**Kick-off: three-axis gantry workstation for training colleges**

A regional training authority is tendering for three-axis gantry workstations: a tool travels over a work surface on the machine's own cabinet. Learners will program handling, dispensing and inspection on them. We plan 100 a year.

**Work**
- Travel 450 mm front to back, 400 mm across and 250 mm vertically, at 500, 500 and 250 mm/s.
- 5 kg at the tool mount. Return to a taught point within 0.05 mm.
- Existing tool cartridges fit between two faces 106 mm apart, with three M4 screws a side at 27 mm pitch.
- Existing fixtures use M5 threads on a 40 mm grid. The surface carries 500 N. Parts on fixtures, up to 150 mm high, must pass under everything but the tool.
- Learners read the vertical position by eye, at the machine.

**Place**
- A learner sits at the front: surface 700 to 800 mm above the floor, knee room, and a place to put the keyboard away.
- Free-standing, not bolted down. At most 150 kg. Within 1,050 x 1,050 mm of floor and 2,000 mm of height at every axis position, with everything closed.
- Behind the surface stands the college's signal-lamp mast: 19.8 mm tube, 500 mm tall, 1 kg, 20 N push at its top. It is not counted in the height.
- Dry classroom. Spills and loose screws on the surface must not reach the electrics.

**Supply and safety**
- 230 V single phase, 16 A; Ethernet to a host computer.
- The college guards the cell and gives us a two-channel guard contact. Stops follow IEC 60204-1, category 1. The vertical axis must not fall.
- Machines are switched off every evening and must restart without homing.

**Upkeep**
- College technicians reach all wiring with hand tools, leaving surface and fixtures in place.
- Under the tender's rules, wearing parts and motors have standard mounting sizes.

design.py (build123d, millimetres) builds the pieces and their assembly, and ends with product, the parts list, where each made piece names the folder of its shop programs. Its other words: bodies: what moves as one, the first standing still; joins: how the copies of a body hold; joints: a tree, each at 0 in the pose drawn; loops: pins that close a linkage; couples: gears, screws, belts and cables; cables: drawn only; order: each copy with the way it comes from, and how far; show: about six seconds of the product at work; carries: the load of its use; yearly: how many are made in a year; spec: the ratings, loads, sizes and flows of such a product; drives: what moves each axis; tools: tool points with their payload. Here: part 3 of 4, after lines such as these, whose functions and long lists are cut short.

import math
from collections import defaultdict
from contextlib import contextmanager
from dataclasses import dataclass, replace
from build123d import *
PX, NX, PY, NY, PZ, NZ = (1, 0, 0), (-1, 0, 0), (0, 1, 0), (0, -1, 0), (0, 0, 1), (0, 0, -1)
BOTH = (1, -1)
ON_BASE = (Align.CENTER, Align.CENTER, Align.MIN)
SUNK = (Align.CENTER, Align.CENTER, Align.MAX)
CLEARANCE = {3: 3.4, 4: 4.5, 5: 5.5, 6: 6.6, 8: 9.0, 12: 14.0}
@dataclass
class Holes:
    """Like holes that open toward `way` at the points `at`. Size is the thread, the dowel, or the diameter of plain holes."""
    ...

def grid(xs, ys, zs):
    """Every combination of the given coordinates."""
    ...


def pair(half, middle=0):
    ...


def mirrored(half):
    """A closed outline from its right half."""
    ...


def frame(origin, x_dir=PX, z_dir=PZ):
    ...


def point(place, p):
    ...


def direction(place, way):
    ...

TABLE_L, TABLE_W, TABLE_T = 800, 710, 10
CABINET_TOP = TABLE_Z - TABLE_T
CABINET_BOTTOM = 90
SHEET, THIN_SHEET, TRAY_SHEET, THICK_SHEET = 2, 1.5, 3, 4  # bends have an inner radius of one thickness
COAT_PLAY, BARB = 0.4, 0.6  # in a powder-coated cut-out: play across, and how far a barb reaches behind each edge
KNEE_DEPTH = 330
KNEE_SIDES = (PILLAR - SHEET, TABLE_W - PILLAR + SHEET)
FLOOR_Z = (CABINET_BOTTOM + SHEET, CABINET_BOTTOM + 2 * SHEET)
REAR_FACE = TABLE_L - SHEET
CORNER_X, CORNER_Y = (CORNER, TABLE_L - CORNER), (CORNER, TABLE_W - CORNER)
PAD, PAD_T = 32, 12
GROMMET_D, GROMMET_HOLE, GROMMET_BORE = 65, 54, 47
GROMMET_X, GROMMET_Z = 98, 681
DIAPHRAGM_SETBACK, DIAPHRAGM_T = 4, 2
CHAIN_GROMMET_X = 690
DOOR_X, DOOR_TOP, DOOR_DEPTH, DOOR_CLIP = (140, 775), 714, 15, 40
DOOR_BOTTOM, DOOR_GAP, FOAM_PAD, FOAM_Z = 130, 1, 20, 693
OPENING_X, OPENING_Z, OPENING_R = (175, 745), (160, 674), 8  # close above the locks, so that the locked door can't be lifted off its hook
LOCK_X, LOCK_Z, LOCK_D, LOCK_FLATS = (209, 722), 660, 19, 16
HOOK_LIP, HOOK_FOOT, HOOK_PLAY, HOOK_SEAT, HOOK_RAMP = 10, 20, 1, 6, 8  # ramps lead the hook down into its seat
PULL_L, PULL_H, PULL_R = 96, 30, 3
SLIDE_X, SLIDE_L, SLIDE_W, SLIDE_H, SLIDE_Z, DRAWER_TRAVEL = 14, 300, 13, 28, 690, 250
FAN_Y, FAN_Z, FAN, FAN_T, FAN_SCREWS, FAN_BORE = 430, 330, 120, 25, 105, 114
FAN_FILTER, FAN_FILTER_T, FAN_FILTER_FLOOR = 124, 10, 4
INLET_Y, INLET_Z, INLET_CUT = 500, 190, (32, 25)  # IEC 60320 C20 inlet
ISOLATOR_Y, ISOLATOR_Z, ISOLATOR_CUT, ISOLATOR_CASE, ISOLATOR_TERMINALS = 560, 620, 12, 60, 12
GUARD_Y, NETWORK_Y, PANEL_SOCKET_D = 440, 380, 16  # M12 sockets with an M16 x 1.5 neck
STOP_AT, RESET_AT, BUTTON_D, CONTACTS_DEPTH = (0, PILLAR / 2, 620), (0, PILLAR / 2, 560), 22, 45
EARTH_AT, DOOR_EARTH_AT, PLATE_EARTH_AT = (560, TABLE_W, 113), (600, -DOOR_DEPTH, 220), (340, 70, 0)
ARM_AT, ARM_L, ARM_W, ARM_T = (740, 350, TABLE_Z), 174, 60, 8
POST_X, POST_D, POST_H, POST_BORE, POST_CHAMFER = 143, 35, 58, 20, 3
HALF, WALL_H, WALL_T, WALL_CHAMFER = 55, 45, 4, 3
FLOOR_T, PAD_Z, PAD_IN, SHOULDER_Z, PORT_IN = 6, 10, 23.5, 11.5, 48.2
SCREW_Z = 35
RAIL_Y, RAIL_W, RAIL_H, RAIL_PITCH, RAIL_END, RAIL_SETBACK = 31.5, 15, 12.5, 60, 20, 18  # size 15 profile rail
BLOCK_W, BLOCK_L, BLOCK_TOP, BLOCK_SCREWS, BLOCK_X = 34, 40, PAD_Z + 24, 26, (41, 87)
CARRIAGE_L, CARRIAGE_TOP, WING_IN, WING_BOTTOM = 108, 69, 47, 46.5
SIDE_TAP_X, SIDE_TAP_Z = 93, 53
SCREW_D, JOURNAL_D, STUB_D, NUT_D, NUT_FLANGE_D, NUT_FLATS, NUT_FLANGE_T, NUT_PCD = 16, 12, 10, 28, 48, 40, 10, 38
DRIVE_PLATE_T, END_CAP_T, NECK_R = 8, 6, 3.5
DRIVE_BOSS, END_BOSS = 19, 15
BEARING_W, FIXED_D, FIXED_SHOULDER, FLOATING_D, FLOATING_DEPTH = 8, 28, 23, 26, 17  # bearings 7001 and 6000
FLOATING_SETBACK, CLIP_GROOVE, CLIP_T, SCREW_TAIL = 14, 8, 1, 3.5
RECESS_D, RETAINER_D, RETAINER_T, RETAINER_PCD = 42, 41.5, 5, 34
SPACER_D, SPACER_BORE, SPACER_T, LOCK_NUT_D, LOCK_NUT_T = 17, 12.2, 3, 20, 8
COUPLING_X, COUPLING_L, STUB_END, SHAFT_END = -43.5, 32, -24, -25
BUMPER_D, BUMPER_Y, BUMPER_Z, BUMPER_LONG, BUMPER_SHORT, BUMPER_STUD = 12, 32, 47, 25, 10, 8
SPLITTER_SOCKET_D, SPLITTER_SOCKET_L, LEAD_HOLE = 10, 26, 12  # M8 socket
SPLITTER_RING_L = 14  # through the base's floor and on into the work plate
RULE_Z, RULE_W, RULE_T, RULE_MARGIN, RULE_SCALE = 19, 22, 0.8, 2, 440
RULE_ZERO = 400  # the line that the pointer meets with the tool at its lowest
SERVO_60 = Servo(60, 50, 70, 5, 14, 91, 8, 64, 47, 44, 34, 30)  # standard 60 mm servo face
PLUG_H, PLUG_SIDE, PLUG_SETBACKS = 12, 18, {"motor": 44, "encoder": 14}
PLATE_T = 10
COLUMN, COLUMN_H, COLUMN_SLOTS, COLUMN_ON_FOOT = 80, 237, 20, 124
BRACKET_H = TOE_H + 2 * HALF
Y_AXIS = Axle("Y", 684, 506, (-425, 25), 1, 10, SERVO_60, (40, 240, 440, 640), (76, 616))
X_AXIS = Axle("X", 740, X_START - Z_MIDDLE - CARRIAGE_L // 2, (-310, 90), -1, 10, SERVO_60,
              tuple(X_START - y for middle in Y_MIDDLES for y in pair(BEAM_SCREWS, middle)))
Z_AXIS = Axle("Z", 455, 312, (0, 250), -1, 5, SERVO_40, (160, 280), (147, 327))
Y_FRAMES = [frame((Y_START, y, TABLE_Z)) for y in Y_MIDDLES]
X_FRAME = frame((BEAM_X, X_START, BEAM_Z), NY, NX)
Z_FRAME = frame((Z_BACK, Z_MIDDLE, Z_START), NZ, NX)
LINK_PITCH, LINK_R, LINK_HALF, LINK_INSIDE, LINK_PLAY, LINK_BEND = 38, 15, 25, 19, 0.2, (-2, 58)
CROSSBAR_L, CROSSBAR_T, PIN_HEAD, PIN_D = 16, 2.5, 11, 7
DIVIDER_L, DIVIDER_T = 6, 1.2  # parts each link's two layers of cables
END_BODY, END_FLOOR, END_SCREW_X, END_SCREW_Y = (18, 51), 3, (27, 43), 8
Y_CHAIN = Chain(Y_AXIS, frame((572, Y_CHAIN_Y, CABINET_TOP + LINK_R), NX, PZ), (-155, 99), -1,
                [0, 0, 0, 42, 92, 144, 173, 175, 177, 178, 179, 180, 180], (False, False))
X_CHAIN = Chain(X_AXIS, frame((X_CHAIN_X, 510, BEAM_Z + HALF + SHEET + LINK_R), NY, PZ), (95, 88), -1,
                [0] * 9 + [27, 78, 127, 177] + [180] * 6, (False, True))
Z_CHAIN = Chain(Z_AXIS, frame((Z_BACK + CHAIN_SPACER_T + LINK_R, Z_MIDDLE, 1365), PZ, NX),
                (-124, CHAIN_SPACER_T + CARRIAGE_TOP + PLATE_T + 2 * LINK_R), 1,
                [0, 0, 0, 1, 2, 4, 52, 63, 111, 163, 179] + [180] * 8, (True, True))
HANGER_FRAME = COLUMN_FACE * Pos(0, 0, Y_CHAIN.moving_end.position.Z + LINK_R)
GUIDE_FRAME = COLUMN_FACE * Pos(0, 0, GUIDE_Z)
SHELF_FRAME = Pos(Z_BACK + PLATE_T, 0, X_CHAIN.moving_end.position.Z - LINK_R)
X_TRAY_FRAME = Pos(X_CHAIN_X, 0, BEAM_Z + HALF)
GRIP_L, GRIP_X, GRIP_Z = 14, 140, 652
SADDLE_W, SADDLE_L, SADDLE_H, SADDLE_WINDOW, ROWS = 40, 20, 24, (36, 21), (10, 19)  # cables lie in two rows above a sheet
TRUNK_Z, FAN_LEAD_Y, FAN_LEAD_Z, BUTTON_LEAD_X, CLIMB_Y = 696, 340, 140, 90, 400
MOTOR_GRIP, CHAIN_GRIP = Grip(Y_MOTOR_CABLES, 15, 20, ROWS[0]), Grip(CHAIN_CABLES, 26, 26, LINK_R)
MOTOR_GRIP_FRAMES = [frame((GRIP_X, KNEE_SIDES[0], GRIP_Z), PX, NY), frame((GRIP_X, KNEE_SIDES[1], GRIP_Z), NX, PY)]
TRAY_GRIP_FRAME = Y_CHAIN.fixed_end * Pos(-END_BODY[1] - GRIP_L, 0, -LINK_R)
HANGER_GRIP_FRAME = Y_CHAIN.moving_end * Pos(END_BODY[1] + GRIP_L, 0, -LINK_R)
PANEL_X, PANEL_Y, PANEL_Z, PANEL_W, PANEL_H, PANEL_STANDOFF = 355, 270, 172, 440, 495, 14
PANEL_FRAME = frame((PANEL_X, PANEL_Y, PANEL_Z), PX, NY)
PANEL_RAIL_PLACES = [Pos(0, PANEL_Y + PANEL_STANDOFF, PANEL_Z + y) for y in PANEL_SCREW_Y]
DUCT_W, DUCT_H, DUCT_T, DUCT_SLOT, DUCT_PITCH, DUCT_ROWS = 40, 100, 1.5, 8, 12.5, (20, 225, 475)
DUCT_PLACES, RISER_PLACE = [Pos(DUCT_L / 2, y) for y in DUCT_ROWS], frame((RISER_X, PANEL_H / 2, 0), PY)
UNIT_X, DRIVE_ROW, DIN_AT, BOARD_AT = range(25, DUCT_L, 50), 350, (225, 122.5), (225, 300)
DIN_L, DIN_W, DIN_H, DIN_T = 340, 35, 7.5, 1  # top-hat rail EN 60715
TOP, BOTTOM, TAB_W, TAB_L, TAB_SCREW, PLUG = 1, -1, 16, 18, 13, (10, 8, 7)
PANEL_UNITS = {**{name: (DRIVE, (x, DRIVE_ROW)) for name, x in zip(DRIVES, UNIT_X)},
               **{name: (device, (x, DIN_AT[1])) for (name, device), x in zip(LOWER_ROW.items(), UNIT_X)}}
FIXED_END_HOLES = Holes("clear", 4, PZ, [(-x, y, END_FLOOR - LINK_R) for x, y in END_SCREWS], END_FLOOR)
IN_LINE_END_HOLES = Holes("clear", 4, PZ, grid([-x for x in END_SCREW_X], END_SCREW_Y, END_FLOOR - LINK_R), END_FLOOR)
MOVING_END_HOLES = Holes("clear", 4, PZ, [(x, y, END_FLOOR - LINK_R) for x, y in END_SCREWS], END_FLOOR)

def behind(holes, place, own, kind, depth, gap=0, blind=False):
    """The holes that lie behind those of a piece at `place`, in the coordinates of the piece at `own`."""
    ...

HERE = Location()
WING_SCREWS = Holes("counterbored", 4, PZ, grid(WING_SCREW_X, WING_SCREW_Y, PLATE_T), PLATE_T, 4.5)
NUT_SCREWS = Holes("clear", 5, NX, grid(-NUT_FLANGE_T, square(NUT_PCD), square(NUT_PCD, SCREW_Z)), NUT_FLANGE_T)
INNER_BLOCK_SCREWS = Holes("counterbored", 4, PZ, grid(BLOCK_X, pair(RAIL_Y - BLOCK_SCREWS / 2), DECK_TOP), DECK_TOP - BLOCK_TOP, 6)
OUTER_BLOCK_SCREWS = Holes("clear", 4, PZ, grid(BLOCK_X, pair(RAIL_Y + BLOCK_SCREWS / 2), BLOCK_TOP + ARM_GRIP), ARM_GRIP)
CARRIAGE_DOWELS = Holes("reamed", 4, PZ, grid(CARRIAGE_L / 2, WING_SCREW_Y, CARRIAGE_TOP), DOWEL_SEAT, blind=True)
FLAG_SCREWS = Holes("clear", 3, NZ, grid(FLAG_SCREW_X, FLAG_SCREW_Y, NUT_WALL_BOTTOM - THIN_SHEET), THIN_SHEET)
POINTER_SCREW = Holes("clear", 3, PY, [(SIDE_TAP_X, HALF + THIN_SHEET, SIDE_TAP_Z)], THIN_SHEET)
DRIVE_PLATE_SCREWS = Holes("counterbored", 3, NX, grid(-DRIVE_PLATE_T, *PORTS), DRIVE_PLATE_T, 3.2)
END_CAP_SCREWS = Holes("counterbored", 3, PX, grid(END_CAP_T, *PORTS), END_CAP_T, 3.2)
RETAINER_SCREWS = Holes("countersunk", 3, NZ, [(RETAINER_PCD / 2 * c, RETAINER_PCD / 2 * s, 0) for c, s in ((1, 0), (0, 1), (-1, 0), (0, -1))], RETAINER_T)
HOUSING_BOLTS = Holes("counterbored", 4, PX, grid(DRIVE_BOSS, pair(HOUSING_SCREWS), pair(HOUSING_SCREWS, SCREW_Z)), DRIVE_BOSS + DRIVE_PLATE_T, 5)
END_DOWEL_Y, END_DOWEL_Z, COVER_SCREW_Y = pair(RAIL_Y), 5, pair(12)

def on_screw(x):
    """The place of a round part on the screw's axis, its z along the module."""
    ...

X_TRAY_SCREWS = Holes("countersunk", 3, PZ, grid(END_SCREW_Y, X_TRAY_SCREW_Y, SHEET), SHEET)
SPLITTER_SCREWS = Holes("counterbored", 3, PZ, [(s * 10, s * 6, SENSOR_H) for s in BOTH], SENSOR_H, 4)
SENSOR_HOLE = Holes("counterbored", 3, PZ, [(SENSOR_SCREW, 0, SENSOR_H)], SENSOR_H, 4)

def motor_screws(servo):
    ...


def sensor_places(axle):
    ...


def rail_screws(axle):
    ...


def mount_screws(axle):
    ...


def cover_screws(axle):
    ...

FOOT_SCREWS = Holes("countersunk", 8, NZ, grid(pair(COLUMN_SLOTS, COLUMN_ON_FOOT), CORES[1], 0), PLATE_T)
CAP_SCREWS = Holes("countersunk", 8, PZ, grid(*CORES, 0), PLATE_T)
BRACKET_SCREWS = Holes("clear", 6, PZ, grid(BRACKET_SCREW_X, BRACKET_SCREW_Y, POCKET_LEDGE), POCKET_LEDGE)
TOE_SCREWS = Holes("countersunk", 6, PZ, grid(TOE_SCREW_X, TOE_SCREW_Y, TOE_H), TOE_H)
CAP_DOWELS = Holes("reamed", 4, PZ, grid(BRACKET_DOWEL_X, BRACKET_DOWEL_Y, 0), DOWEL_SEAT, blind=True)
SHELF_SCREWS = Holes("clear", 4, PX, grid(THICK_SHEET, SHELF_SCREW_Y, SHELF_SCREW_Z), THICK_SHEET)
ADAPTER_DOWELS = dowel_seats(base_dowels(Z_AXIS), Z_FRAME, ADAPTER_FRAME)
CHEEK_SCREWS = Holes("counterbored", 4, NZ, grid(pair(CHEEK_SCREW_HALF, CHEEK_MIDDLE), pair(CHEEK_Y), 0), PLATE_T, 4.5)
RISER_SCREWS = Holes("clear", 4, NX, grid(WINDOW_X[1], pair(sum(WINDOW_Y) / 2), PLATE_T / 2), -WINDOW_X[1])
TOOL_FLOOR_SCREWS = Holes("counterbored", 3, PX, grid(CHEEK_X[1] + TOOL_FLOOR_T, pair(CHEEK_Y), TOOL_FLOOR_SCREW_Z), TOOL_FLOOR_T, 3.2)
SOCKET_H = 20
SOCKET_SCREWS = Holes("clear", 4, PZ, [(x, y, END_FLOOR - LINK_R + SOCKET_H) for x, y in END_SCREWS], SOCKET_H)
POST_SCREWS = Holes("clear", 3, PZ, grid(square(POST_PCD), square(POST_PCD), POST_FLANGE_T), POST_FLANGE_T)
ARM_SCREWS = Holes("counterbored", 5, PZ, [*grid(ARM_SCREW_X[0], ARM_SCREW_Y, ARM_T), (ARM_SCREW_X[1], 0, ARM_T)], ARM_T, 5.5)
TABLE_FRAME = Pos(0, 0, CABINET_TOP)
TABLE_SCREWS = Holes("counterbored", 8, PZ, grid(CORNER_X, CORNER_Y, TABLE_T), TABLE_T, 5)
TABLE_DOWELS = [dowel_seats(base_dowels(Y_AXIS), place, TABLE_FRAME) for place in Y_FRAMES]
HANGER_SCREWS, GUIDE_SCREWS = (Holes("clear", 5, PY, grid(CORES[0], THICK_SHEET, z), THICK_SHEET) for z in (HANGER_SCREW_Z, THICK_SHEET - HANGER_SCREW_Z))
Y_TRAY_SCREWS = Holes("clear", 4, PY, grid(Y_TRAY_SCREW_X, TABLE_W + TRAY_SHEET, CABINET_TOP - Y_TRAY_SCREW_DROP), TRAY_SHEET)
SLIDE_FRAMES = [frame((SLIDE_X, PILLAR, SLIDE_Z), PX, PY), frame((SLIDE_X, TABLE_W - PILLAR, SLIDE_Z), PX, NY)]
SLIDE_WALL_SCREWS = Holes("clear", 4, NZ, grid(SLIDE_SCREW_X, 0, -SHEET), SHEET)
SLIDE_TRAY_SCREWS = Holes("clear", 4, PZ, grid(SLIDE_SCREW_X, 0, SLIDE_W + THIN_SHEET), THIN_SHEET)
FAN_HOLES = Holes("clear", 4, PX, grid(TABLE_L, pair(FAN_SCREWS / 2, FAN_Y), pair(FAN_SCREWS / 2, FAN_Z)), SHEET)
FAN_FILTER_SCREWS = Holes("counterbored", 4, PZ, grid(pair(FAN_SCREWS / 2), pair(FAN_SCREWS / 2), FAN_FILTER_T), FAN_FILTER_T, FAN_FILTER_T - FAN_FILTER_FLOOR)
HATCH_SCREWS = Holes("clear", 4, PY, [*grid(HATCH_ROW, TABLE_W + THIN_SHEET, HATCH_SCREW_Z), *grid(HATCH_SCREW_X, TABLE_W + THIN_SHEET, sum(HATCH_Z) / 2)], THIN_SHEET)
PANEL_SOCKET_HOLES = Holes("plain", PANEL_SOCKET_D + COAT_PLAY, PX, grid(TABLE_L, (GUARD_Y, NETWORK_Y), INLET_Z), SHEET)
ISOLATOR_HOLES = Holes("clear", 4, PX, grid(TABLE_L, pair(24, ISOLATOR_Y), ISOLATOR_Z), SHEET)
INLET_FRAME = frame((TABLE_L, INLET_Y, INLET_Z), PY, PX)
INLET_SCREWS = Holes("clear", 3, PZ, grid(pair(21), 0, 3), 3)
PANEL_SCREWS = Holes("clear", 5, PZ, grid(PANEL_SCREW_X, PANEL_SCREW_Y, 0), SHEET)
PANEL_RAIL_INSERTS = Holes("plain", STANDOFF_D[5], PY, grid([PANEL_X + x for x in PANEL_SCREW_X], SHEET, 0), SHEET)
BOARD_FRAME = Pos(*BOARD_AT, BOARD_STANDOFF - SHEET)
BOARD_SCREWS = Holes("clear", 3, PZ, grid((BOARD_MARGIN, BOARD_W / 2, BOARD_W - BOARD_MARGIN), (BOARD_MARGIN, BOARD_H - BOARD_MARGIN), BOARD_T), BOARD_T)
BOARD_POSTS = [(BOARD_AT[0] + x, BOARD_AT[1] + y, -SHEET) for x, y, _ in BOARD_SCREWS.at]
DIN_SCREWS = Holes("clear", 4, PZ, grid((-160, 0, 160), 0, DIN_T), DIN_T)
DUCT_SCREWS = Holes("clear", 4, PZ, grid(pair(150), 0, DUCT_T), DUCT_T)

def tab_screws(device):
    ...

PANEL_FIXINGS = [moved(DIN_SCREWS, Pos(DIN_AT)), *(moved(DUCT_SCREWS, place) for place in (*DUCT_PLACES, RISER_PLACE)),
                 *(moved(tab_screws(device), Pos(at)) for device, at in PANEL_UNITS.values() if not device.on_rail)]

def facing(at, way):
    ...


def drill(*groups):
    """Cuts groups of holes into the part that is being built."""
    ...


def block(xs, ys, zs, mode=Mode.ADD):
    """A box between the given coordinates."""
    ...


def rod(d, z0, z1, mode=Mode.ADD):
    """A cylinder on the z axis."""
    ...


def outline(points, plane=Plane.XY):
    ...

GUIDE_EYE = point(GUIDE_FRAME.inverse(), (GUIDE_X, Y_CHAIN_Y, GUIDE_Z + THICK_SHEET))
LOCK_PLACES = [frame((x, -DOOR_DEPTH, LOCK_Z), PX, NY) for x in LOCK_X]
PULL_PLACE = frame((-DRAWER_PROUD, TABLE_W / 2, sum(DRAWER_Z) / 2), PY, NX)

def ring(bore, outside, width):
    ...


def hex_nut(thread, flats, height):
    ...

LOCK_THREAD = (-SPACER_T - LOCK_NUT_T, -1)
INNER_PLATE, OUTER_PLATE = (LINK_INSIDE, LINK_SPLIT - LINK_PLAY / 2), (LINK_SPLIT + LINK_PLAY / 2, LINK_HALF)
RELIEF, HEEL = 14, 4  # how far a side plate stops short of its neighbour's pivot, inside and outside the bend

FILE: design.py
def side_plates(layer, corners, eye=None, bore=0, clear_of=()):
    """A plate on each side of a link, with an eye at one pivot and room for the neighbour's eye at the other."""
    for s in BOTH:
        with BuildSketch(Plane.XZ.offset(s * layer[0])) as plate:
            Polygon(*corners, align=None)
            if eye is not None:
                with Locations((eye, 0)):
                    Circle(LINK_R)
                    Circle(bore / 2, mode=Mode.SUBTRACT)
            for x in clear_of:
                with Locations((x, 0)):
                    Circle(LINK_R + 2 * LINK_PLAY, mode=Mode.SUBTRACT)
        extrude(plate.sketch, layer[1] - layer[0], dir=(0, -s, 0))


def make_chain_link():
    p, r = LINK_PITCH, LINK_R
    with BuildPart() as link:
        side_plates(INNER_PLATE, [(0, -r), (p - HEEL, -r), (p - HEEL, 0), (p - RELIEF, 0), (p - RELIEF, r), (0, r)], 0, PIN_D + LINK_PLAY, [p])
        side_plates((LINK_INSIDE, LINK_HALF), [(RELIEF, -r), (p - RELIEF, -r), (p - RELIEF, r), (RELIEF, r)], clear_of=[0, p])
        side_plates(OUTER_PLATE, [(HEEL, -r), (p, -r), (p, r), (RELIEF, r), (RELIEF, 0), (HEEL, 0)], p, PIN_HEAD, [0])
        for s in BOTH:
            block(pair(CROSSBAR_L / 2, p / 2), pair(LINK_INSIDE - LINK_PLAY), (s * r, s * (r - CROSSBAR_T)))
            block((RELIEF, p - RELIEF), pair(LINK_INSIDE), (s * r, s * (r - CROSSBAR_T)))
        block(pair(DIVIDER_L / 2, p / 2), pair(LINK_INSIDE), pair(DIVIDER_T / 2))
        for x, y in ((p / 2 - 4, 10), (p / 2 + 4, 10)):  # latch windows of the outer crossbar
            for s in BOTH:
                block(pair(1.5, x), pair(2.5, s * y), (-r, CROSSBAR_T - r), Mode.SUBTRACT)
    return link.part


def end_link(way, layer, bore):
    """A pair of eyes and a short open box, which runs along `way` and is screwed down through its floor."""
    r, body = LINK_R, [way * x for x in END_BODY]
    low, high = sorted((0, body[0]))
    with BuildPart() as link:
        side_plates(layer, [(low, -r), (high, -r), (high, r), (low, r)], 0, bore)
        block(body, pair(LINK_HALF), pair(r))
        block(body, pair(LINK_INSIDE), (END_FLOOR - r, r), Mode.SUBTRACT)
        block((body[0], body[0] + way * 4), pair(LINK_INSIDE), (r - CROSSBAR_T, r))
        drill(Holes("clear", 4, PZ, grid([way * x for x in END_SCREW_X], pair(END_SCREW_Y), END_FLOOR - r), END_FLOOR),
              *(Holes("plain", 4, (0, s, 0), grid([way * x for x in END_SCREW_X], s * LINK_HALF, -r + 8), LINK_HALF - LINK_INSIDE) for s in BOTH))
    return link.part


def make_chain_pin():
    with BuildPart() as pin:
        rod(PIN_HEAD, OUTER_PLATE[0], LINK_HALF + 0.5)
        chamfer(pin.edges().sort_by(Axis.Z)[-1], 0.4)
        rod(PIN_D, LINK_INSIDE + LINK_PLAY, OUTER_PLATE[0])
    return pin.part


def make_tool_socket():
    """Ends the tool line inside the Z chain's moving end link"""
    floor = END_FLOOR - LINK_R
    with BuildPart() as socket:
        block((END_BODY[0] + 5, END_BODY[1] - 3), pair(14), (floor, floor + SOCKET_H))
        with Locations(facing((END_BODY[1] - 3, 3, floor + SOCKET_H / 2), PX)):
            rod(12, 0, 3)
            rod(8, -4, 3, Mode.SUBTRACT)
        drill(SOCKET_SCREWS)
    return socket.part


# ================================================================ bought: cabinet fittings and electrics
def grommet(sheet):
    neck = sheet + COAT_PLAY
    with BuildPart() as part:
        rod(GROMMET_D, 0, 2.5)
        chamfer(part.edges().sort_by(Axis.Z)[-1], 1)
        rod(GROMMET_HOLE - COAT_PLAY, -neck, 0)
        with Locations((0, 0, -neck)):  # the barb
            Cone(GROMMET_HOLE / 2 - 1, GROMMET_HOLE / 2 + BARB, 5, align=SUNK)
        rod(GROMMET_BORE, -neck - 5, 2.5, Mode.SUBTRACT)
    return part.part


def diaphragm(cables):
    """Shuts a grommet's bore round its cables; slits, which let their plugs through, are left out"""
    with BuildPart() as part:
        rod(GROMMET_BORE, -DIAPHRAGM_SETBACK - DIAPHRAGM_T, -DIAPHRAGM_SETBACK)
        for d, lane, layer in cables.values():
            with Locations((lane, layer)):
                rod(d, -DIAPHRAGM_SETBACK - DIAPHRAGM_T, 0, Mode.SUBTRACT)
    return part.part


FOOT_STUD, FOOT_NUT_H = (20, CABINET_BOTTOM + 20), 10.8


def make_levelling_foot():
    with BuildPart() as foot:
        rod(60, 0, 8)
        with Locations((0, 0, 8)):
            Cone(30, 10, FOOT_STUD[0] - 8, align=ON_BASE)
        rod(12, *FOOT_STUD)
        with Locations((0, 0, FOOT_STUD[0])):
            add(hex_nut(6, 14, 8))
    return foot.part


CAM_DEPTH, CAM_REACH, CAM_W, CAM_T, CAM_SQUARE, LOCK_RING_H, LOCK_PLUG_D = DOOR_DEPTH + SHEET, 30, 18, 2.5, 8, 4, 13


def make_lock_barrel():
    with BuildPart() as barrel:
        rod(LOCK_D, -CAM_DEPTH, 0)
        block(pair(LOCK_FLATS / 2), pair(LOCK_D), (-CAM_DEPTH, 0), Mode.INTERSECT)
        Cone(12, 10, 4, align=ON_BASE)
        rod(LOCK_PLUG_D + 0.1, -CAM_DEPTH, 4, Mode.SUBTRACT)
    return barrel.part


def make_lock_plug():
    with BuildPart() as plug:
        rod(LOCK_PLUG_D, -CAM_DEPTH, 3)
        block(pair(1), pair(4), (-6, 3), Mode.SUBTRACT)
        block(pair(CAM_SQUARE / 2), pair(CAM_SQUARE / 2), (-CAM_DEPTH - CAM_T, -CAM_DEPTH))
    return plug.part


def make_lock_cam():
    with BuildPart() as cam:
        with BuildSketch(Plane.XY.offset(-CAM_DEPTH)):
            with Locations((0, (CAM_REACH - CAM_W / 2) / 2)):
                SlotOverall(CAM_REACH + CAM_W / 2, CAM_W, rotation=90)
            Rectangle(CAM_SQUARE, CAM_SQUARE, mode=Mode.SUBTRACT)
        extrude(amount=-CAM_T)
        chamfer(cam.faces().sort_by(Axis.Z)[-1].outer_wire().edges(), DOOR_GAP)  # lead-in
    return cam.part


def make_foam_pad():
    """A 20 mm cube, as it lies squeezed between the door and the wall"""
    with BuildPart() as pad:
        block(pair(FOAM_PAD / 2), pair(FOAM_PAD / 2), (0, DOOR_DEPTH - THIN_SHEET + 0.3))
    return pad.part


def make_drawer_pull():
    with BuildPart() as pull:
        with BuildSketch():
            RectangleRounded(PULL_L + 8, PULL_H + 8, 4)
        extrude(amount=1.5)
        with BuildSketch():
            RectangleRounded(PULL_L - COAT_PLAY, PULL_H - COAT_PLAY, PULL_R)
        extrude(amount=-12)
        neck = -THIN_SHEET - COAT_PLAY
        barbs = mirrored([(PULL_H / 2 + BARB, neck), (PULL_H / 2 - COAT_PLAY, neck - 4)])
        extrude(outline(barbs, Plane.YZ), PULL_L / 2 - 10, both=True)
        with BuildSketch(Plane.XY.offset(1.5)):
            RectangleRounded(PULL_L - 4, PULL_H - 4, 2)
        extrude(amount=-12, mode=Mode.SUBTRACT)
    return pull.part


SLIDE_OUTER_TAPS, SLIDE_INNER_TAPS = (behind(holes, HERE, HERE, "tapped", 5) for holes in (SLIDE_WALL_SCREWS, SLIDE_TRAY_SCREWS))


def slide_dovetail(play):
    return outline(mirrored([(10 + play, 5.5 - play), (7 + play, SLIDE_W)]), Plane.YZ)


def make_slide_channel():
    with BuildPart() as channel:
        block((0, SLIDE_L), pair(SLIDE_H / 2), (0, SLIDE_W - 2))
        extrude(slide_dovetail(0.1), SLIDE_L, dir=PX, mode=Mode.SUBTRACT)
        drill(SLIDE_OUTER_TAPS)
    return channel.part


def make_slide_runner():
    with BuildPart() as runner:
        extrude(slide_dovetail(0), SLIDE_L, dir=PX)
        drill(SLIDE_INNER_TAPS)
    return runner.part


FAN_PLACE, FAN_FILTER_PLACE = frame((REAR_FACE, FAN_Y, FAN_Z), PY, NX), frame((TABLE_L, FAN_Y, FAN_Z), PY, PX)
ISOLATOR_PLACE = frame((REAR_FACE, ISOLATOR_Y, ISOLATOR_Z), PY, NX)
ISOLATOR_TAPS = behind(ISOLATOR_HOLES, HERE, ISOLATOR_PLACE, "tapped", 10)
STOP_PLACE, RESET_PLACE = frame(STOP_AT, PY, NX), frame(RESET_AT, PY, NX)


def make_fan():
    with BuildPart() as fan:
        with BuildSketch():
            RectangleRounded(FAN, FAN, 6)
            Circle(FAN_BORE / 2, mode=Mode.SUBTRACT)
            Circle(22)
            with PolarLocations(39, 7):
                Rectangle(39, 9, rotation=10)
        extrude(amount=FAN_T)
        drill(behind(FAN_HOLES, HERE, FAN_PLACE, "clear", FAN_T))
    return fan.part


def make_fan_filter():
    """A frame and a snap-on grille, drawn as one; the washable mat between them is left out"""
    with BuildPart() as grille:
        with BuildSketch():
            RectangleRounded(FAN_FILTER, FAN_FILTER, 6)
            with GridLocations(0, 7, 1, 15):
                Rectangle(FAN_SCREWS - 12, 4, mode=Mode.SUBTRACT)
        extrude(amount=FAN_FILTER_T)
        rod(FAN_BORE, 0, FAN_FILTER_T - 2, Mode.SUBTRACT)
        drill(FAN_FILTER_SCREWS)
    return grille.part


def make_mains_inlet():
    with BuildPart() as inlet:
        block(pair(26.5), pair(17), (0, 3))
        block(pair(INLET_CUT[0] / 2 - 0.3), pair(INLET_CUT[1] / 2 - 0.3), (-25, 0))
        block(pair(14.25), pair(10.5), (-17, 3), Mode.SUBTRACT)
        for x, y in ((-6.5, -4), (0, 4), (6.5, -4)):
            block(pair(2.5, x), pair(1, y), (-17, -1))
        drill(INLET_SCREWS)
    return inlet.part


PANEL_SOCKET_L, SOCKET_NUT_H = 13, 8


def panel_socket():
    with BuildPart() as socket:
        add(hex_nut(PANEL_SOCKET_D - 4, 20, 3))
        rod(PANEL_SOCKET_D, -PANEL_SOCKET_L, 0)
        rod(PANEL_SOCKET_D - 1, 0, 12)
        rod(12, 4, 12, Mode.SUBTRACT)
    return socket.part


def make_isolator():
    with BuildPart() as isolator:
        block(pair(ISOLATOR_CASE / 2), pair(ISOLATOR_CASE / 2), (0, 50))
        block(pair(3), pair(3), (-18, 0))
        drill(ISOLATOR_TAPS)
    return isolator.part


def make_isolator_knob():
    with BuildPart() as knob:
        rod(36, -10, -SHEET - 1)
        block(pair(5), pair(22), (-28, -10))
        block(pair(3), pair(3), (-18, 0), Mode.SUBTRACT)
    return knob.part


def make_stop_button():
    with BuildPart() as button:
        rod(40, 20, 32)
        fillet(button.edges().sort_by(Axis.Z)[-1], 7)
        rod(BUTTON_D, -16, 20)
        rod(30, 0, 9)
    return button.part


def make_reset_button():
    with BuildPart() as button:
        rod(BUTTON_D, -16, 12)
        fillet(button.edges().sort_by(Axis.Z)[-1], 1.5)
        rod(30, 0, 9)
    return button.part


def contact_block():
    with BuildPart() as contacts:
        block(pair(15), pair(20), (-CONTACTS_DEPTH, -SHEET))
        rod(BUTTON_D, -18, 0, Mode.SUBTRACT)
    return contacts.part


def make_din_rail():
    half = [(13.5, 0), (13.5, DIN_H - DIN_T), (DIN_W / 2, DIN_H - DIN_T), (DIN_W / 2, DIN_H), (13.5 - DIN_T, DIN_H), (13.5 - DIN_T, DIN_T)]
    with BuildPart() as rail:
        extrude(outline(mirrored(half), Plane.YZ), DIN_L / 2, both=True)
        drill(DIN_SCREWS)
    return rail.part


def electrical_unit(device):
    """A case with its plugs, vent slots in its sides, and either claws for the rail or two screw tabs."""
    w, h, d = device.size
    with BuildPart() as unit:
        block(pair(w / 2), pair(h / 2), (4 * device.on_rail, d))
        if device.on_rail:
            block(pair(w), pair(DIN_W / 2), (DIN_H - DIN_T, DIN_H), Mode.SUBTRACT)
            block(pair(w), pair(DIN_W / 2 - 0.7), (0, DIN_H), Mode.SUBTRACT)
        else:
            block(pair(TAB_W / 2), pair(h / 2 + TAB_L), (0, 3))
            drill(tab_screws(device))
        for z in range(20, d - 15, 10):
            for s in BOTH:
                block((s * w / 2, s * (w / 2 - 2)), pair(h / 2 - 10), (z, z + 4), Mode.SUBTRACT)
        with Locations(*((slot * DUCT_PITCH, end * (h + PLUG[1]) / 2, z) for end, slot, z in device.plugs.values())):
            Box(*PLUG)
    return unit.part


def wire_duct(length, junctions=()):
    """Slotted on both sides; its fingers are broken out on one side where other ducts join it."""
    inside = DUCT_W - 2 * DUCT_T
    with BuildPart() as duct:
        block(pair(length / 2), pair(DUCT_W / 2), (0, DUCT_H))
        block(pair(length / 2), pair(inside / 2), (DUCT_T, DUCT_H), Mode.SUBTRACT)
        with Locations((0, 0, 4)), GridLocations(DUCT_PITCH, 0, int(length / DUCT_PITCH) - 1, 1):
            Box(DUCT_SLOT, DUCT_W, DUCT_H, align=ON_BASE, mode=Mode.SUBTRACT)
        for x in junctions:
            block(pair(DUCT_W / 2, x), (0, DUCT_W / 2), (DUCT_T, DUCT_H), Mode.SUBTRACT)
        drill(DUCT_SCREWS)
    return duct.part


def duct_lid(length):
    with BuildPart() as lid:
        block(pair(length / 2), pair(DUCT_W / 2), (DUCT_H, DUCT_H + DUCT_T))
        for s in BOTH:
            block(pair(length / 2), (s * (DUCT_W / 2 - DUCT_T), s * (DUCT_W / 2 - 2 * DUCT_T)), (DUCT_H - 3, DUCT_H))
    return lid.part


def make_wire_saddle():
    """The cables run along x through its window."""
    with BuildPart() as saddle:
        block(pair(SADDLE_L / 2), pair(SADDLE_W / 2), (0, 2))
        block(pair(3), pair(SADDLE_W / 2), (2, SADDLE_H))
        block(pair(3), pair(SADDLE_WINDOW[0] / 2), (2, 2 + SADDLE_WINDOW[1]), Mode.SUBTRACT)
    return saddle.part


def cord_grip(grip):
    with BuildPart() as clamp:
        block(pair(GRIP_L / 2), pair(grip.half), (0, grip.height))
        for d, lane, layer in grip.cables.values():
            with Locations(facing((0, lane, grip.axis_z + layer), PX)):
                rod(d, -GRIP_L, GRIP_L, Mode.SUBTRACT)
        drill(behind(grip.screws(0), HERE, HERE, "clear", grip.axis_z), grip.inserts)
    return clamp.part


LUG_T, LUG_L, LUG_BARREL, WASHER_T = 1, 18, 5, 0.6


def make_earth_lug():
    with BuildPart() as lug:
        add(ring(CLEARANCE[5], 10, LUG_T))
        block(pair(LUG_BARREL / 2), (4, LUG_L), (0, LUG_T))
        block(pair(LUG_BARREL / 2), (10, LUG_L), (0, LUG_BARREL))
    return lug.part


def make_toothed_washer():
    with BuildPart() as washer:
        with BuildSketch():
            Circle(5)
            Circle(5.3 / 2, mode=Mode.SUBTRACT)
            with PolarLocations(5, 8):
                Rectangle(2, 1.5, mode=Mode.SUBTRACT)
        extrude(amount=WASHER_T)
    return washer.part


# ================================================================ where each copy lies, what it moves with, and the order of assembly
PLACES, BODIES, JOINS, JOINTS, COUPLES, LOOPS, UNITS = defaultdict(list), defaultdict(list, frame=[]), [], [], [], [], {}
ORDER = []
benches = [ORDER]

SCREW_STANDARDS = {"Cap screw": "ISO4762", "Button screw": "ISO7380", "Countersunk screw": "ISO10642"}


@dataclass
class Site:
    """A set of coordinates on one body, in which copies are put."""
    body: str
    place: Location

    def at(self, place, body=None):
        return Site(body or self.body, self.place * place)

    def copies(self, piece, places=(HERE,)):
        first = len(PLACES[piece]) + 1
        PLACES[piece] += [self.place * p for p in places]
        names = [f"{piece}-{n}" for n in range(first, len(PLACES[piece]) + 1)]
        BODIES[self.body] += names
        return names

    def step(self, names, way=PZ, travel=80, path=None, **more):
        moves = {"path": [direction(self.place, move) for move in path]} if path else {"from": direction(self.place, way), "travel": travel}
        benches[-1].append({"put": names, **moves, **more})
        return names

    def put(self, piece, places=(HERE,), way=PZ, travel=80, path=None):
        return self.step(self.copies(piece, places), way, travel, path)

    def screw(self, style, length, holes, travel=None, path=None):
        seats = [facing(Vector(p) - Vector(holes.way) * holes.seat, holes.way) for p in holes.at]
        return self.put(f"{style} M{holes.size}x{length}", seats, holes.way, travel or length + holes.seat + 5, path)

    def dowels(self, length, seats):
        return self.put(f"Dowel {seats.size}x{length}", [facing(p, seats.way) * Pos(0, 0, -seats.depth) for p in seats.at], seats.way, 20)

    def nuts(self, piece, holes, grip, path=None):
        """Nuts for the screws in `holes`, behind a further `grip` of material."""
        back = tuple(-Vector(holes.way))
        return self.put(piece, [facing(Vector(p) + Vector(back) * (holes.depth + grip), back) for p in holes.at], back, 15, path)

    @contextmanager
    def group(self, name, way=PZ, travel=200, path=None, **more):
        """What is put inside is built aside first."""
        benches.append([])
        yield
        ORDER.append({"group": name, "steps": benches.pop()})
        self.step([f"@{name}"], way, travel, path, **more)


def join(how, names, other):
    JOINS.extend([name, other, how] for name in names)


# On the face that each earth lug is screwed to; the first lug's barrel points along y.
WALL_EARTH = frame(EARTH_AT, NZ, NY) * Pos(0, 0, SHEET)
DOOR_EARTH = frame(DOOR_EARTH_AT, NX, PY) * Pos(0, 0, THIN_SHEET)
PLATE_EARTH = TABLE_FRAME * frame(PLATE_EARTH_AT, NX, NZ)
LUG_PLACES = [Location((0, 0, WASHER_T + n * LUG_T), 180 * n) for n in range(2)]
DUCT_Z = [PANEL_Z + y for y in DUCT_ROWS]
MAINS_X, SOCKETS_X = (PANEL_X + sum(UNIT_X[n:n + 2]) / 2 for n in (1, 6))  # where cables drop from the panel to the floor
SADDLES = [  # the sheet, the way out of it, the way that the cables run, and the places
    ("Rear wall", NX, PY, [*grid(REAR_FACE, (330, 450, 570), TRUNK_Z), (REAR_FACE, 260, FAN_LEAD_Z)]),
    ("Rear wall", NX, PZ, [*grid(REAR_FACE, ISOLATOR_Y, (350, 500)), (REAR_FACE, FAN_LEAD_Y, 280)]),
    ("Cabinet floor", PZ, PY, [*grid(MAINS_X, (330, 500), FLOOR_Z[1]), (SOCKETS_X, 340, FLOOR_Z[1])]),
    ("Cabinet floor", PZ, PX, grid((540, 680), ISOLATOR_Y, FLOOR_Z[1])),
    ("Knee wall", PX, PY, [*grid(KNEE_DEPTH, (140, 340, 470, 570), GRIP_Z), (KNEE_DEPTH, 340, DUCT_Z[1]), (KNEE_DEPTH, 140, DUCT_Z[0])]),
    ("Knee wall", PX, PZ, grid(KNEE_DEPTH, (180, 255, CLIMB_Y), 520)),
    ("Knee wall", NY, PX, [*grid((150, 260), KNEE_SIDES[0], DUCT_Z[0]), (240, KNEE_SIDES[0], GRIP_Z)]),
    ("Knee wall", NY, PZ, grid(BUTTON_LEAD_X, KNEE_SIDES[0], (320, 480))),
    ("Knee wall", PY, PX, [(240, KNEE_SIDES[1], GRIP_Z)])]
DOOR_PIVOT = {"at": (sum(OPENING_X) / 2, 0, OPENING_Z[0]), "axis": PX}
DOOR_TILT = math.degrees(math.atan2(DOOR_GAP, OPENING_Z[0] - DOOR_BOTTOM))  # until its lower rim meets the wall


def earth_point(face, lugs, fastener, **way_in):
    """A toothed washer, which bites into the bare metal, and lugs under a nut or a screw."""
    stack = [("Toothed washer", HERE), *(("Earth lug", place) for place in LUG_PLACES[:lugs]), (fastener, Pos(0, 0, WASHER_T + lugs * LUG_T))]
    for piece, place in stack:
        face.put(piece, [place], **way_in)


def build_door(door):
    """It is hung with its cams off; they go on from inside while the cabinet's top is still open."""
    plugs = [door.at(place, f"lock {n + 1}") for n, place in enumerate(LOCK_PLACES)]
    with door.group("door", path=[(0, 0, HOOK_LIP + 2), (0, -100, 0)], turn={**DOOR_PIVOT, "angle": 0.8 * DOOR_TILT}):
        leaf, = door.put("Door")
        join("weld", door.put("Door hook", way=PY), leaf)
        join("press", door.at(DOOR_EARTH).put("Earth stud", [Pos(0, 0, -THIN_SHEET)], NZ, 30), leaf)
        earth_point(door.at(DOOR_EARTH), 1, "Earth nut")
        join("glue", door.put("Foam pad", [frame((x, THIN_SHEET - DOOR_DEPTH, FOAM_Z), PX, PY) for x in LOCK_X], PY, 30), leaf)
        for plug, place in zip(plugs, LOCK_PLACES):
            plug.step(door.copies("Lock barrel", [place]) + plug.copies("Lock plug"), travel=40)
        door.put("Lock nut ring", [p * Pos(0, 0, -THIN_SHEET - LOCK_RING_H) for p in LOCK_PLACES], PY, 40)
    cams = [plug.put("Lock cam", path=[(0, 0, -60), (0, 120, 0)])[0] for plug in plugs]
    # The door tilts on its hook until the locks are clear of the wall, and is then lifted off; the joint is only the tilt
    JOINTS.append({"name": "door", "type": "hinge", "on": "frame", "moves": "door", **DOOR_PIVOT, "range": (0, DOOR_TILT), "lifts_off": True,
                   "after": {plug.body: 90 for plug in plugs}, "holds_by": [cams[0], "Near wall-1"]})
    JOINTS.extend({"name": plug.body, "type": "hinge", "on": "door", "moves": plug.body, "at": tuple(plug.place.position), "axis": axis, "range": (0, 90)}
                  for plug, axis in zip(plugs, (PY, NY)))


def build_cabinet(here):
    corners = lambda y, z: [Pos(x, y, z) for x in CORNER_X]
    walls = []
    for wall, y, way in (("Near wall", CORNER_Y[0], NY), ("Far wall", CORNER_Y[1], PY)):
        with here.group(wall.lower(), way, 300):
            walls += here.put(wall)
            join("weld", here.put("Top pad", corners(y, CABINET_TOP - SHEET), NZ, 40), walls[-1])
            join("weld", here.put("Foot pad", corners(y, CABINET_BOTTOM), NZ, 40), walls[-1])
            if way == PY:
                for holes in (Y_TRAY_SCREWS, HATCH_SCREWS):
                    join("press", here.nuts("Clinch nut M4", holes, SHEET), walls[-1])
                join("press", here.at(WALL_EARTH).put("Earth stud", [Pos(0, 0, -SHEET)], NZ, 30), walls[-1])
        if way == NY:
            floor, = here.put("Cabinet floor", way=PY, travel=150)
    join("weld", walls, floor)
    knee, = here.put("Knee wall", travel=700)
    join("weld", [floor, *walls], knee)
    rails = []
    for title, place in zip(("lower panel rail", "upper panel rail"), PANEL_RAIL_PLACES):
        with here.group(title, PX, 500):
            rails += here.put("Panel rail", [place])
            join("press", here.at(place).put("Panel standoff", [facing(p, NY) for p in PANEL_RAIL_INSERTS.at], PY, 30), rails[-1])
    with here.group("rear wall", PX, 80):
        rear, = here.put("Rear wall")
        join("press", here.at(INLET_FRAME).nuts("Clinch nut M3", INLET_SCREWS, SHEET), rear)
    roof, = here.put("Cabinet roof", way=NX, travel=TABLE_L + 20)
    join("weld", [floor, *walls, *rails, roof], rear)
    join("weld", [*rails, roof, *here.put("Front rail", way=NX)], knee)
    feet = [Pos(p) for p in grid(CORNER_X, CORNER_Y, 0)]
    with here.group("feet", NZ, 60):
        here.put("Levelling foot", feet)
        here.put("Foot nut", [p * Pos(0, 0, CABINET_BOTTOM - PAD_T - FOOT_NUT_H) for p in feet])

    earth_point(here.at(WALL_EARTH), 2, "Earth nut", path=[(0, 0, 100), (-700, 0, 0)])
    for place in MOTOR_GRIP_FRAMES:
        here.at(place).put("Motor cord grip", path=[(0, 0, 25), (0, 150, 0)])
        here.at(place).screw("Button screw", 20, MOTOR_GRIP.screws(SHEET))
    for x, y, way, piece in ((GROMMET_X, 0, NY, "Motor diaphragm"), (GROMMET_X, TABLE_W, PY, "Motor diaphragm"), (CHAIN_GROMMET_X, TABLE_W, PY, "Chain diaphragm")):
        entry = here.at(frame((x, y, GROMMET_Z), PZ, way))
        rim, _ = entry.step(entry.copies("Grommet") + entry.copies(piece), travel=30)
        join("snap", [rim], walls[way == PY])
    for sheet, out, along, spots in SADDLES:
        for p in spots:
            from_above = [tuple(Vector(out) * 30), (0, 0, 700)]
            through_door = [tuple(Vector(out) * 80), (0, 0, sum(OPENING_Z) / 2 - p[2]), (0, -700, 0)]
            join("glue", here.put("Wire saddle", [frame(p, along, out)], path=from_above if out in (PY, NY) else through_door), f"{sheet}-1")

    slides = [here.at(place) for place in SLIDE_FRAMES]
    for slide in slides:
        slide.step(slide.copies("Slide channel") + slide.at(HERE, "drawer").copies("Slide runner"), NX, 340)
        slide.screw("Button screw", 6, SLIDE_WALL_SCREWS)
    drawer = here.at(HERE, "drawer")
    with drawer.group("drawer", NX, 340):
        front, = drawer.put("Drawer front")
        join("weld", drawer.put("Drawer tray", way=PX), front)
        join("snap", drawer.put("Drawer pull", [PULL_PLACE], NX, 30), front)
    for slide in slides:
        slide.at(HERE, "drawer").screw("Button screw", 6, SLIDE_TRAY_SCREWS)
    JOINTS.append({"name": "drawer", "type": "slide", "on": "frame", "moves": "drawer", "at": (SLIDE_X, TABLE_W / 2, SLIDE_Z), "axis": NX, "range": (0, DRAWER_TRAVEL)})

    here.put("Fan filter", [FAN_FILTER_PLACE], PX)
    here.put("Fan", [FAN_PLACE], NX)
    here.at(FAN_FILTER_PLACE).screw("Button screw", 40, FAN_FILTER_SCREWS)
    here.nuts("Nylon-insert nut", FAN_HOLES, FAN_T)
    for piece, p in zip(("Guard socket", "Network socket"), PANEL_SOCKET_HOLES.at):
        here.put(piece, [facing(p, PX)], PX, 30)
    here.nuts("Socket nut", PANEL_SOCKET_HOLES, 0, [(-100, 0, 0), (0, 0, 200), (0, 400, 0)])
    here.put("Mains inlet", [INLET_FRAME], PX)
    here.at(INLET_FRAME).screw("Cap screw", 8, INLET_SCREWS)
    here.put("Isolator", [ISOLATOR_PLACE], path=[(-100, 0, 0), (0, 0, -100), (0, 250, 0)])
    here.screw("Button screw", 10, ISOLATOR_HOLES)
    here.put("Isolator knob", [ISOLATOR_PLACE], PX)
    for name, place in (("Reset", RESET_PLACE), ("Stop", STOP_PLACE)):
        here.put(f"{name} button", [place], NX)
        here.put(f"{name} contacts", [place], path=[(50, 0, 0), (0, 10, 0), (0, 0, 250)])
    build_panel(here.at(PANEL_FRAME))
    here.put("Service cover", way=PY)
    here.screw("Button screw", 8, HATCH_SCREWS)

    build_door(here.at(HERE, "door"))

    with here.group("work plate"):
        here.at(TABLE_FRAME).put("Work plate")
        for seats in TABLE_DOWELS:
            here.at(TABLE_FRAME).dowels(14, seats)
        earth_point(here.at(PLATE_EARTH), 1, "Button screw M5x10")
    here.at(TABLE_FRAME).screw("Button screw", 16, TABLE_SCREWS)
    arm = here.at(Pos(ARM_AT))
    arm.put("Post arm")
    arm.screw("Cap screw", 10, ARM_SCREWS)
    arm.at(Pos(POST_X, 0, ARM_T)).put("Post")
    arm.at(Pos(POST_X, 0, ARM_T)).screw("Cap screw", 20, POST_SCREWS, 70)
    here.put("Y tray", way=PY)
    here.screw("Button screw", 8, Y_TRAY_SCREWS)


def build_panel(panel):
    """It is fitted and wired on the bench, and goes in through the door's opening."""
    with panel.group("panel", path=[(0, 0, PANEL_Y - 106), (-60, 0, 0), (0, 0, 300)]):
        plate, = panel.put("Electrical panel")
        join("press", panel.put("Board standoff", [Pos(p) for p in BOARD_POSTS], NZ, 30), plate)
        for holes in PANEL_FIXINGS:
            join("press", panel.nuts("Clinch nut M4", holes, SHEET), plate)
        panel.at(BOARD_FRAME).put("Interface board")
        panel.at(BOARD_FRAME).screw("Cap screw", 8, BOARD_SCREWS)
        rail, = panel.put("DIN rail", [Pos(DIN_AT)])
        panel.at(Pos(DIN_AT)).screw("Button screw", 6, DIN_SCREWS)
        for device, at in PANEL_UNITS.values():
            unit = panel.put(device.piece, [Pos(at)], travel=200)
            if device.on_rail:
                join("snap", unit, rail)
            else:
                panel.at(Pos(at)).screw("Button screw", 8, tab_screws(device))
        for piece, place in (*(("Wire duct", place) for place in DUCT_PLACES), ("Riser duct", RISER_PLACE)):
            panel.put(piece, [place], travel=200)
            panel.at(place).screw("Button screw", 6, DUCT_SCREWS, 200)
            panel.put(f"{piece} lid", [place], travel=100)
    panel.screw("Button screw", 10, PANEL_SCREWS, PANEL_Y + 20)


def build_module(name, axle, base, moves):
    """A module is built aside, screwed down from inside, and then closed with its cover.
    The nut is bolted last: the screw lies in both its bearings by then, and the carriage has been run up to the fixed one to centre it."""
    servo, kind = axle.servo, axle.name
    slider, shaft = base.at(Pos(axle.carriage, 0, 0), moves), base.at(HERE, f"{name} screw")
    idle, motor_face = base.at(Pos(axle.length, 0, 0)), on_screw(-DRIVE_PLATE_T - servo.housing_l)
    floating = on_screw(axle.length - FLOATING_SETBACK)
    with base.group(f"{name} module"):
        base.put(f"{kind} base")
        for x, way in ((0, NX), (axle.length, PX)):
            base.put("Dowel 3x8", [facing(p, way) * Pos(0, 0, -5) for p in grid(x, END_DOWEL_Y, END_DOWEL_Z)], way, 20)
        for y in pair(RAIL_Y):
            rail = base.at(Pos(0, y, PAD_Z))
            rail.put(f"{kind} rail", travel=60)
            rail.screw("Cap screw", 16, rail_screws(axle), 60)
        for x, turn in ((BLOCK_X[1], 0), (BLOCK_X[0], 180)):  # the nipples look outward
            slider.put("Guide block", [Location((x, y, PAD_Z), turn) for y in pair(RAIL_Y)], NX, axle.carriage + x + BLOCK_L)
        for place in sensor_places(axle):
            base.put("Limit sensor", [place], travel=60)
            base.at(place).screw("Cap screw", 8, SENSOR_HOLE, 60)
        splitter, = base.put("Sensor splitter", [Pos(axle.splitter, 0, FLOOR_T)], travel=60)
        base.at(Pos(axle.splitter, 0, FLOOR_T)).screw("Cap screw", 8, SPLITTER_SCREWS, 60)
        if axle is Y_AXIS:  # keeps spills out of the cabinet; the splitter's body stops it from being pushed up
            join("press", base.put("Splitter ring", [Pos(axle.splitter, 0, FLOOR_T - SPLITTER_RING_L)], NZ, 40), splitter)

        with slider.group(f"{name} carriage", travel=80):
            slider.put("Carriage")
            slider.dowels(10, CARRIAGE_DOWELS)
            slider.put("Sensor flag", way=NZ, travel=30)
            slider.screw("Button screw", 6, FLAG_SCREWS)
        slider.screw("Cap screw", 25, INNER_BLOCK_SCREWS)
        slider.screw("Cap screw", 20, OUTER_BLOCK_SCREWS, 45)

        with base.group(f"{name} drive", NX, axle.length + 20):
            screw, nut = shaft.step(shaft.copies(f"{kind} ball screw", [on_screw(0)]) + slider.copies(f"Ball nut lead {axle.lead}"))
            with base.group(f"{name} fixed bearing", NX):
                base.put("Drive plate")
                for x in (BEARING_W, 0):
                    base.step(base.copies("7001 outer ring", [on_screw(x)]) + shaft.copies("7001 inner ring", [on_screw(x)]), NX, 40)
                base.put("Bearing retainer", [on_screw(-RETAINER_T)], NX, 30)
                base.at(on_screw(-RETAINER_T)).screw("Countersunk screw", 12, RETAINER_SCREWS)
                base.put("Long bumper", [facing(p, PX) for p in grid(DRIVE_BOSS, pair(BUMPER_Y), BUMPER_Z)], PX, 30)
            shaft.put("Bearing spacer", [on_screw(-SPACER_T)], NX, 40)
            shaft.put("Screw lock nut", [on_screw(LOCK_THREAD[0])], NX, 40)
            base.put(f"Motor housing {servo.flange}", [on_screw(-DRIVE_PLATE_T)], NX, 40)
            base.screw("Cap screw", 30, HOUSING_BOLTS)
        base.screw("Cap screw", 12, DRIVE_PLATE_SCREWS)
        base.step(base.copies("6000 outer ring", [floating]) + shaft.copies("6000 inner ring", [floating]), PX, 40)
        join("snap", shaft.put("E-clip", [floating * Rot(0, 0, 180) * Pos(0, 0, BEARING_W)], travel=50), screw)
        with idle.group(f"{name} end cap", PX, 60):
            idle.put("End cap")
            idle.put("Short bumper", [facing(p, NX) for p in grid(-END_BOSS, pair(BUMPER_Y), BUMPER_Z)], NX, 30)
        idle.screw("Cap screw", 12, END_CAP_SCREWS)
        slider.screw("Cap screw", 20, NUT_SCREWS, path=[(-30, 0, 0), (0, 0, 80)])

        clamp, = shaft.put(f"Coupling {servo.shaft}x{STUB_D}", [on_screw(COUPLING_X)], NX, 60)
        motor = motor_face * Rot(0, 0, MOTOR_CLOCKING[name])
        stator, rotor = base.step(base.copies(f"Servo {servo.flange} stator", [motor]) + shaft.copies(f"Servo {servo.flange} rotor", [motor]), NX, 60)
        base.at(motor).screw("Cap screw", 16 if servo is SERVO_60 else 12, motor_screws(servo), servo.length + 20)
        join("clamp", [screw, rotor], clamp)
    base.screw("Cap screw", 14, mount_screws(axle), 70)
    base.put(f"{kind} cover")
    base.screw("Button screw", 8, cover_screws(axle))

    along = direction(base.place, PX)
    JOINTS.append({"name": f"{name} screw", "type": "hinge", "on": base.body, "moves": shaft.body, "at": point(base.place, (0, 0, SCREW_Z)), "axis": along})
    COUPLES.append({"follows": f"{name} screw", "drive": kind, "ratio": -axle.sense * 360 / axle.lead, "between": [screw, nut], "unit": True})
    plugs = {kind: point(base.place * motor, (servo.flange / 2 + PLUG_H, 0, setback - servo.length)) for kind, setback in PLUG_SETBACKS.items()}
    plugs["sensors"] = point(base.place, (axle.splitter, 0, FLOOR_T - SPLITTER_SOCKET_L))
    UNITS[name] = {"motor": [stator, rotor], "plugs": plugs, "base": base}
    return slider.at(Pos(0, 0, CARRIAGE_TOP))


def build_column(top):
    """Foot, column and cap on a Y carriage, and the bracket for the beam."""
    column, cap = top.at(Pos(COLUMN_ON_FOOT, 0, PLATE_T)), top.at(Pos(COLUMN_ON_FOOT, 0, 2 * PLATE_T + COLUMN_H))
    far = top.place.position.Y > TABLE_W / 2
    brackets = (("Y chain hanger", HANGER_FRAME, HANGER_SCREWS), ("Cable guide", GUIDE_FRAME, GUIDE_SCREWS)) * far
    with top.group("far column" if far else "near column"):
        column.put("Column")
        top.put("Foot plate", way=NZ)
        top.screw("Countersunk screw", 30, FOOT_SCREWS)
        for _, place, screws in brackets:
            Site(top.body, place).put("Slot nut", [frame((x, 0, z), PX, PY) for x, _, z in screws.at], travel=COLUMN_H)
        cap.put("Cap plate")
        cap.screw("Countersunk screw", 30, CAP_SCREWS)
        cap.dowels(10, CAP_DOWELS)
    top.screw("Cap screw", 16, WING_SCREWS)
    cap.put("Beam bracket")
    cap.screw("Cap screw", 20, BRACKET_SCREWS, BRACKET_H)
    cap.screw("Countersunk screw", 16, TOE_SCREWS, BRACKET_H + 20)
    for piece, place, screws in brackets:
        name, = Site(top.body, place).put(piece, way=PY)
        Site(top.body, place).screw("Button screw", 12, screws)
    if far:
        join("snap", Site(top.body, GUIDE_FRAME).put("Guide grommet", [Pos(GUIDE_EYE)], travel=30), name)


def build_tool_bracket(top):
    with top.group("tool bracket"):
        top.put("Back plate")
        top.put("Near cheek")
        top.put("Far cheek")
        top.screw("Cap screw", 16, CHEEK_SCREWS)
        top.put("Riser", way=NX)
        top.screw("Cap screw", 20, RISER_SCREWS, path=[(-22, 0, 0), (0, 0, 30)])
    top.screw("Cap screw", 16, WING_SCREWS)
    top.put("Tool floor", way=PX)
    top.screw("Cap screw", 12, TOOL_FLOOR_SCREWS)


def build_chain(chain, on, moves):
    """The links are pushed together and pinned; then the chain is slid into its place."""
    name, links = f"{chain.axle.name} chain", chain.links
    bodies = [on, *(f"{name} link {n + 1}" for n in range(len(links))), moves]
    hinge = direction(chain.place, NY)
    with Site(on, chain.place).group(name, CHAIN_WAY_IN[chain.axle.name], 150):
        Site(on, chain.fixed_end).put("Chain fixed end")
        for body, place in zip(bodies[1:], links):
            Site(body, place).put("Chain link", way=PX, travel=25)
        Site(moves, chain.moving_end).put("Chain moving end", way=PX, travel=25)
        for way in (PY, NY):
            pins = [Site(body, eye).copies("Chain pin", [facing((0, 0, 0), way)])[0]
                    for body, eye in zip(bodies, [chain.place, *(place * Pos(LINK_PITCH, 0, 0) for place in links)])]
            Site(on, chain.place).step(pins, way, 20)
    for n, (place, bend) in enumerate(zip(links, chain.bends())):
        limits = LINK_BEND if n else (0, LINK_BEND[1])  # the first link starts flat on what carries the fixed end
        JOINTS.append({"name": f"{name} {n + 1}", "type": "hinge", "on": bodies[n], "moves": bodies[n + 1], "at": tuple(place.position), "axis": hinge,
                       "range": [limit - bend for limit in limits], "limp": True})
    LOOPS.append({"between": bodies[-2:], "at": tuple(chain.moving_end.position), "axis": hinge})
    return Site(on, chain.fixed_end), Site(moves, chain.moving_end)


MOTOR_CLOCKING = {"Y1": 180, "Y2": 0, "X": -90, "Z": 180}  # where each motor's plug points
CHAIN_WAY_IN = {"Y": PX, "X": PX, "Z": NY}

build_cabinet(Site("frame", HERE))
for carriage_top in [build_module(f"Y{n + 1}", Y_AXIS, Site("frame", place), "bridge") for n, place in enumerate(Y_FRAMES)]:
    build_column(carriage_top)
# The beam takes its direction from the brackets' toes and uprights. It is free along its length until it is screwed down, and so takes up the span.
adapter = build_module("X", X_AXIS, Site("bridge", X_FRAME), "saddle")
adapter.put("Adapter plate")
adapter.screw("Cap screw", 16, WING_SCREWS)
adapter.dowels(14, ADAPTER_DOWELS)
Site("bridge", X_TRAY_FRAME).put("X tray")
Site("bridge", X_TRAY_FRAME).screw("Countersunk screw", 8, X_TRAY_SCREWS)
Site("saddle", SHELF_FRAME).put("X chain shelf", way=PX, travel=120)
Site("saddle", SHELF_FRAME).screw("Button screw", 12, SHELF_SCREWS)
build_tool_bracket(build_module("Z", Z_AXIS, Site("saddle", Z_FRAME), "tool"))
rule_place = frame((Z_AXIS.carriage + SIDE_TAP_X - RULE_ZERO - RULE_MARGIN, HALF, RULE_Z + RULE_W), PX, PY)
join("glue", Site("saddle", Z_FRAME).put("Rule", [rule_place], PY), "Z base-1")
z_carriage = Site("tool", Z_FRAME * Pos(Z_AXIS.carriage, 0, 0))
z_carriage.put("Pointer", way=PY)
z_carriage.screw("Button screw", 6, POINTER_SCREW)

fixed, moving = build_chain(Y_CHAIN, "frame", "bridge")
fixed.screw("Button screw", 14, FIXED_END_HOLES, 40)
fixed.nuts("Nylon-insert nut", FIXED_END_HOLES, TRAY_SHEET)
moving.screw("Button screw", 8, MOVING_END_HOLES, 40)
for site, sheet in ((Site("frame", TRAY_GRIP_FRAME), TRAY_SHEET), (Site("bridge", HANGER_GRIP_FRAME), THICK_SHEET)):
    site.put("Chain cord grip", travel=40)
    site.screw("Button screw", 25, CHAIN_GRIP.screws(sheet))
fixed, moving = build_chain(X_CHAIN, "bridge", "saddle")
fixed.screw("Button screw", 12, IN_LINE_END_HOLES, 40)
moving.screw("Button screw", 8, MOVING_END_HOLES, 40)
fixed, moving = build_chain(Z_CHAIN, "saddle", "tool")
fixed.put("Z chain spacer", way=PY)
fixed.screw("Button screw", 12, FIXED_END_HOLES, 40)
moving.put("Tool socket", way=PX, travel=40)
moving.screw("Cap screw", 30, SOCKET_SCREWS)

AXES = ((Y_AXIS, Y_FRAMES[0], "frame", "bridge"), (X_AXIS, X_FRAME, "bridge", "saddle"), (Z_AXIS, Z_FRAME, "saddle", "tool"))
JOINTS[:0] = [{"name": axle.name, "type": "slide", "on": on, "moves": moves, "at": point(place, (axle.carriage, 0, SCREW_Z)),
               "axis": direction(place, (axle.sense, 0, 0)), "range": axle.stroke} for axle, place, on, moves in AXES]


# ================================================================ cables
def run(body, d, *corners):
    """Straight runs through the corners, joined by bends of a little over three diameters."""
    corners = [Vector(c) for c in dict.fromkeys(corners)]
    ways = [(b - a).normalized() for a, b in zip(corners, corners[1:])]
    points = [(corners[0], ways[0])]
    for corner, before, after in zip(corners[1:], ways, ways[1:]):
        reach = 3.3 * d * math.tan(math.radians(before.get_angle(after)) / 2)
        points += [(corner - before * reach, before), (corner + after * reach, after)] * (reach > 0.01)
    return [[body, tuple(p), tuple(way)] for p, way in [*points, (corners[-1], ways[-1])]]


def through(chain, lane, layer):
    """The way through each link of a chain."""
    return [[f"{chain.axle.name} chain link {n + 1}", point(place, (LINK_PITCH / 2, lane, layer)), direction(place, PX)] for n, place in enumerate(chain.links)]


def mouths(chain, lane, layer):
    """Where a cable lies in the fixed and in the moving end link."""
    inside = -END_BODY[0] - 4
    return point(chain.place, (inside, lane, layer)), point(chain.place, (chain.end[0] + inside, lane, chain.end[1] - layer))


def cable(d, finish, points):
    return {"d": d, "finish": f"{finish} plastic", "through": points}


def laid(d, finish, *corners):
    return cable(d, finish, run("frame", d, *corners))
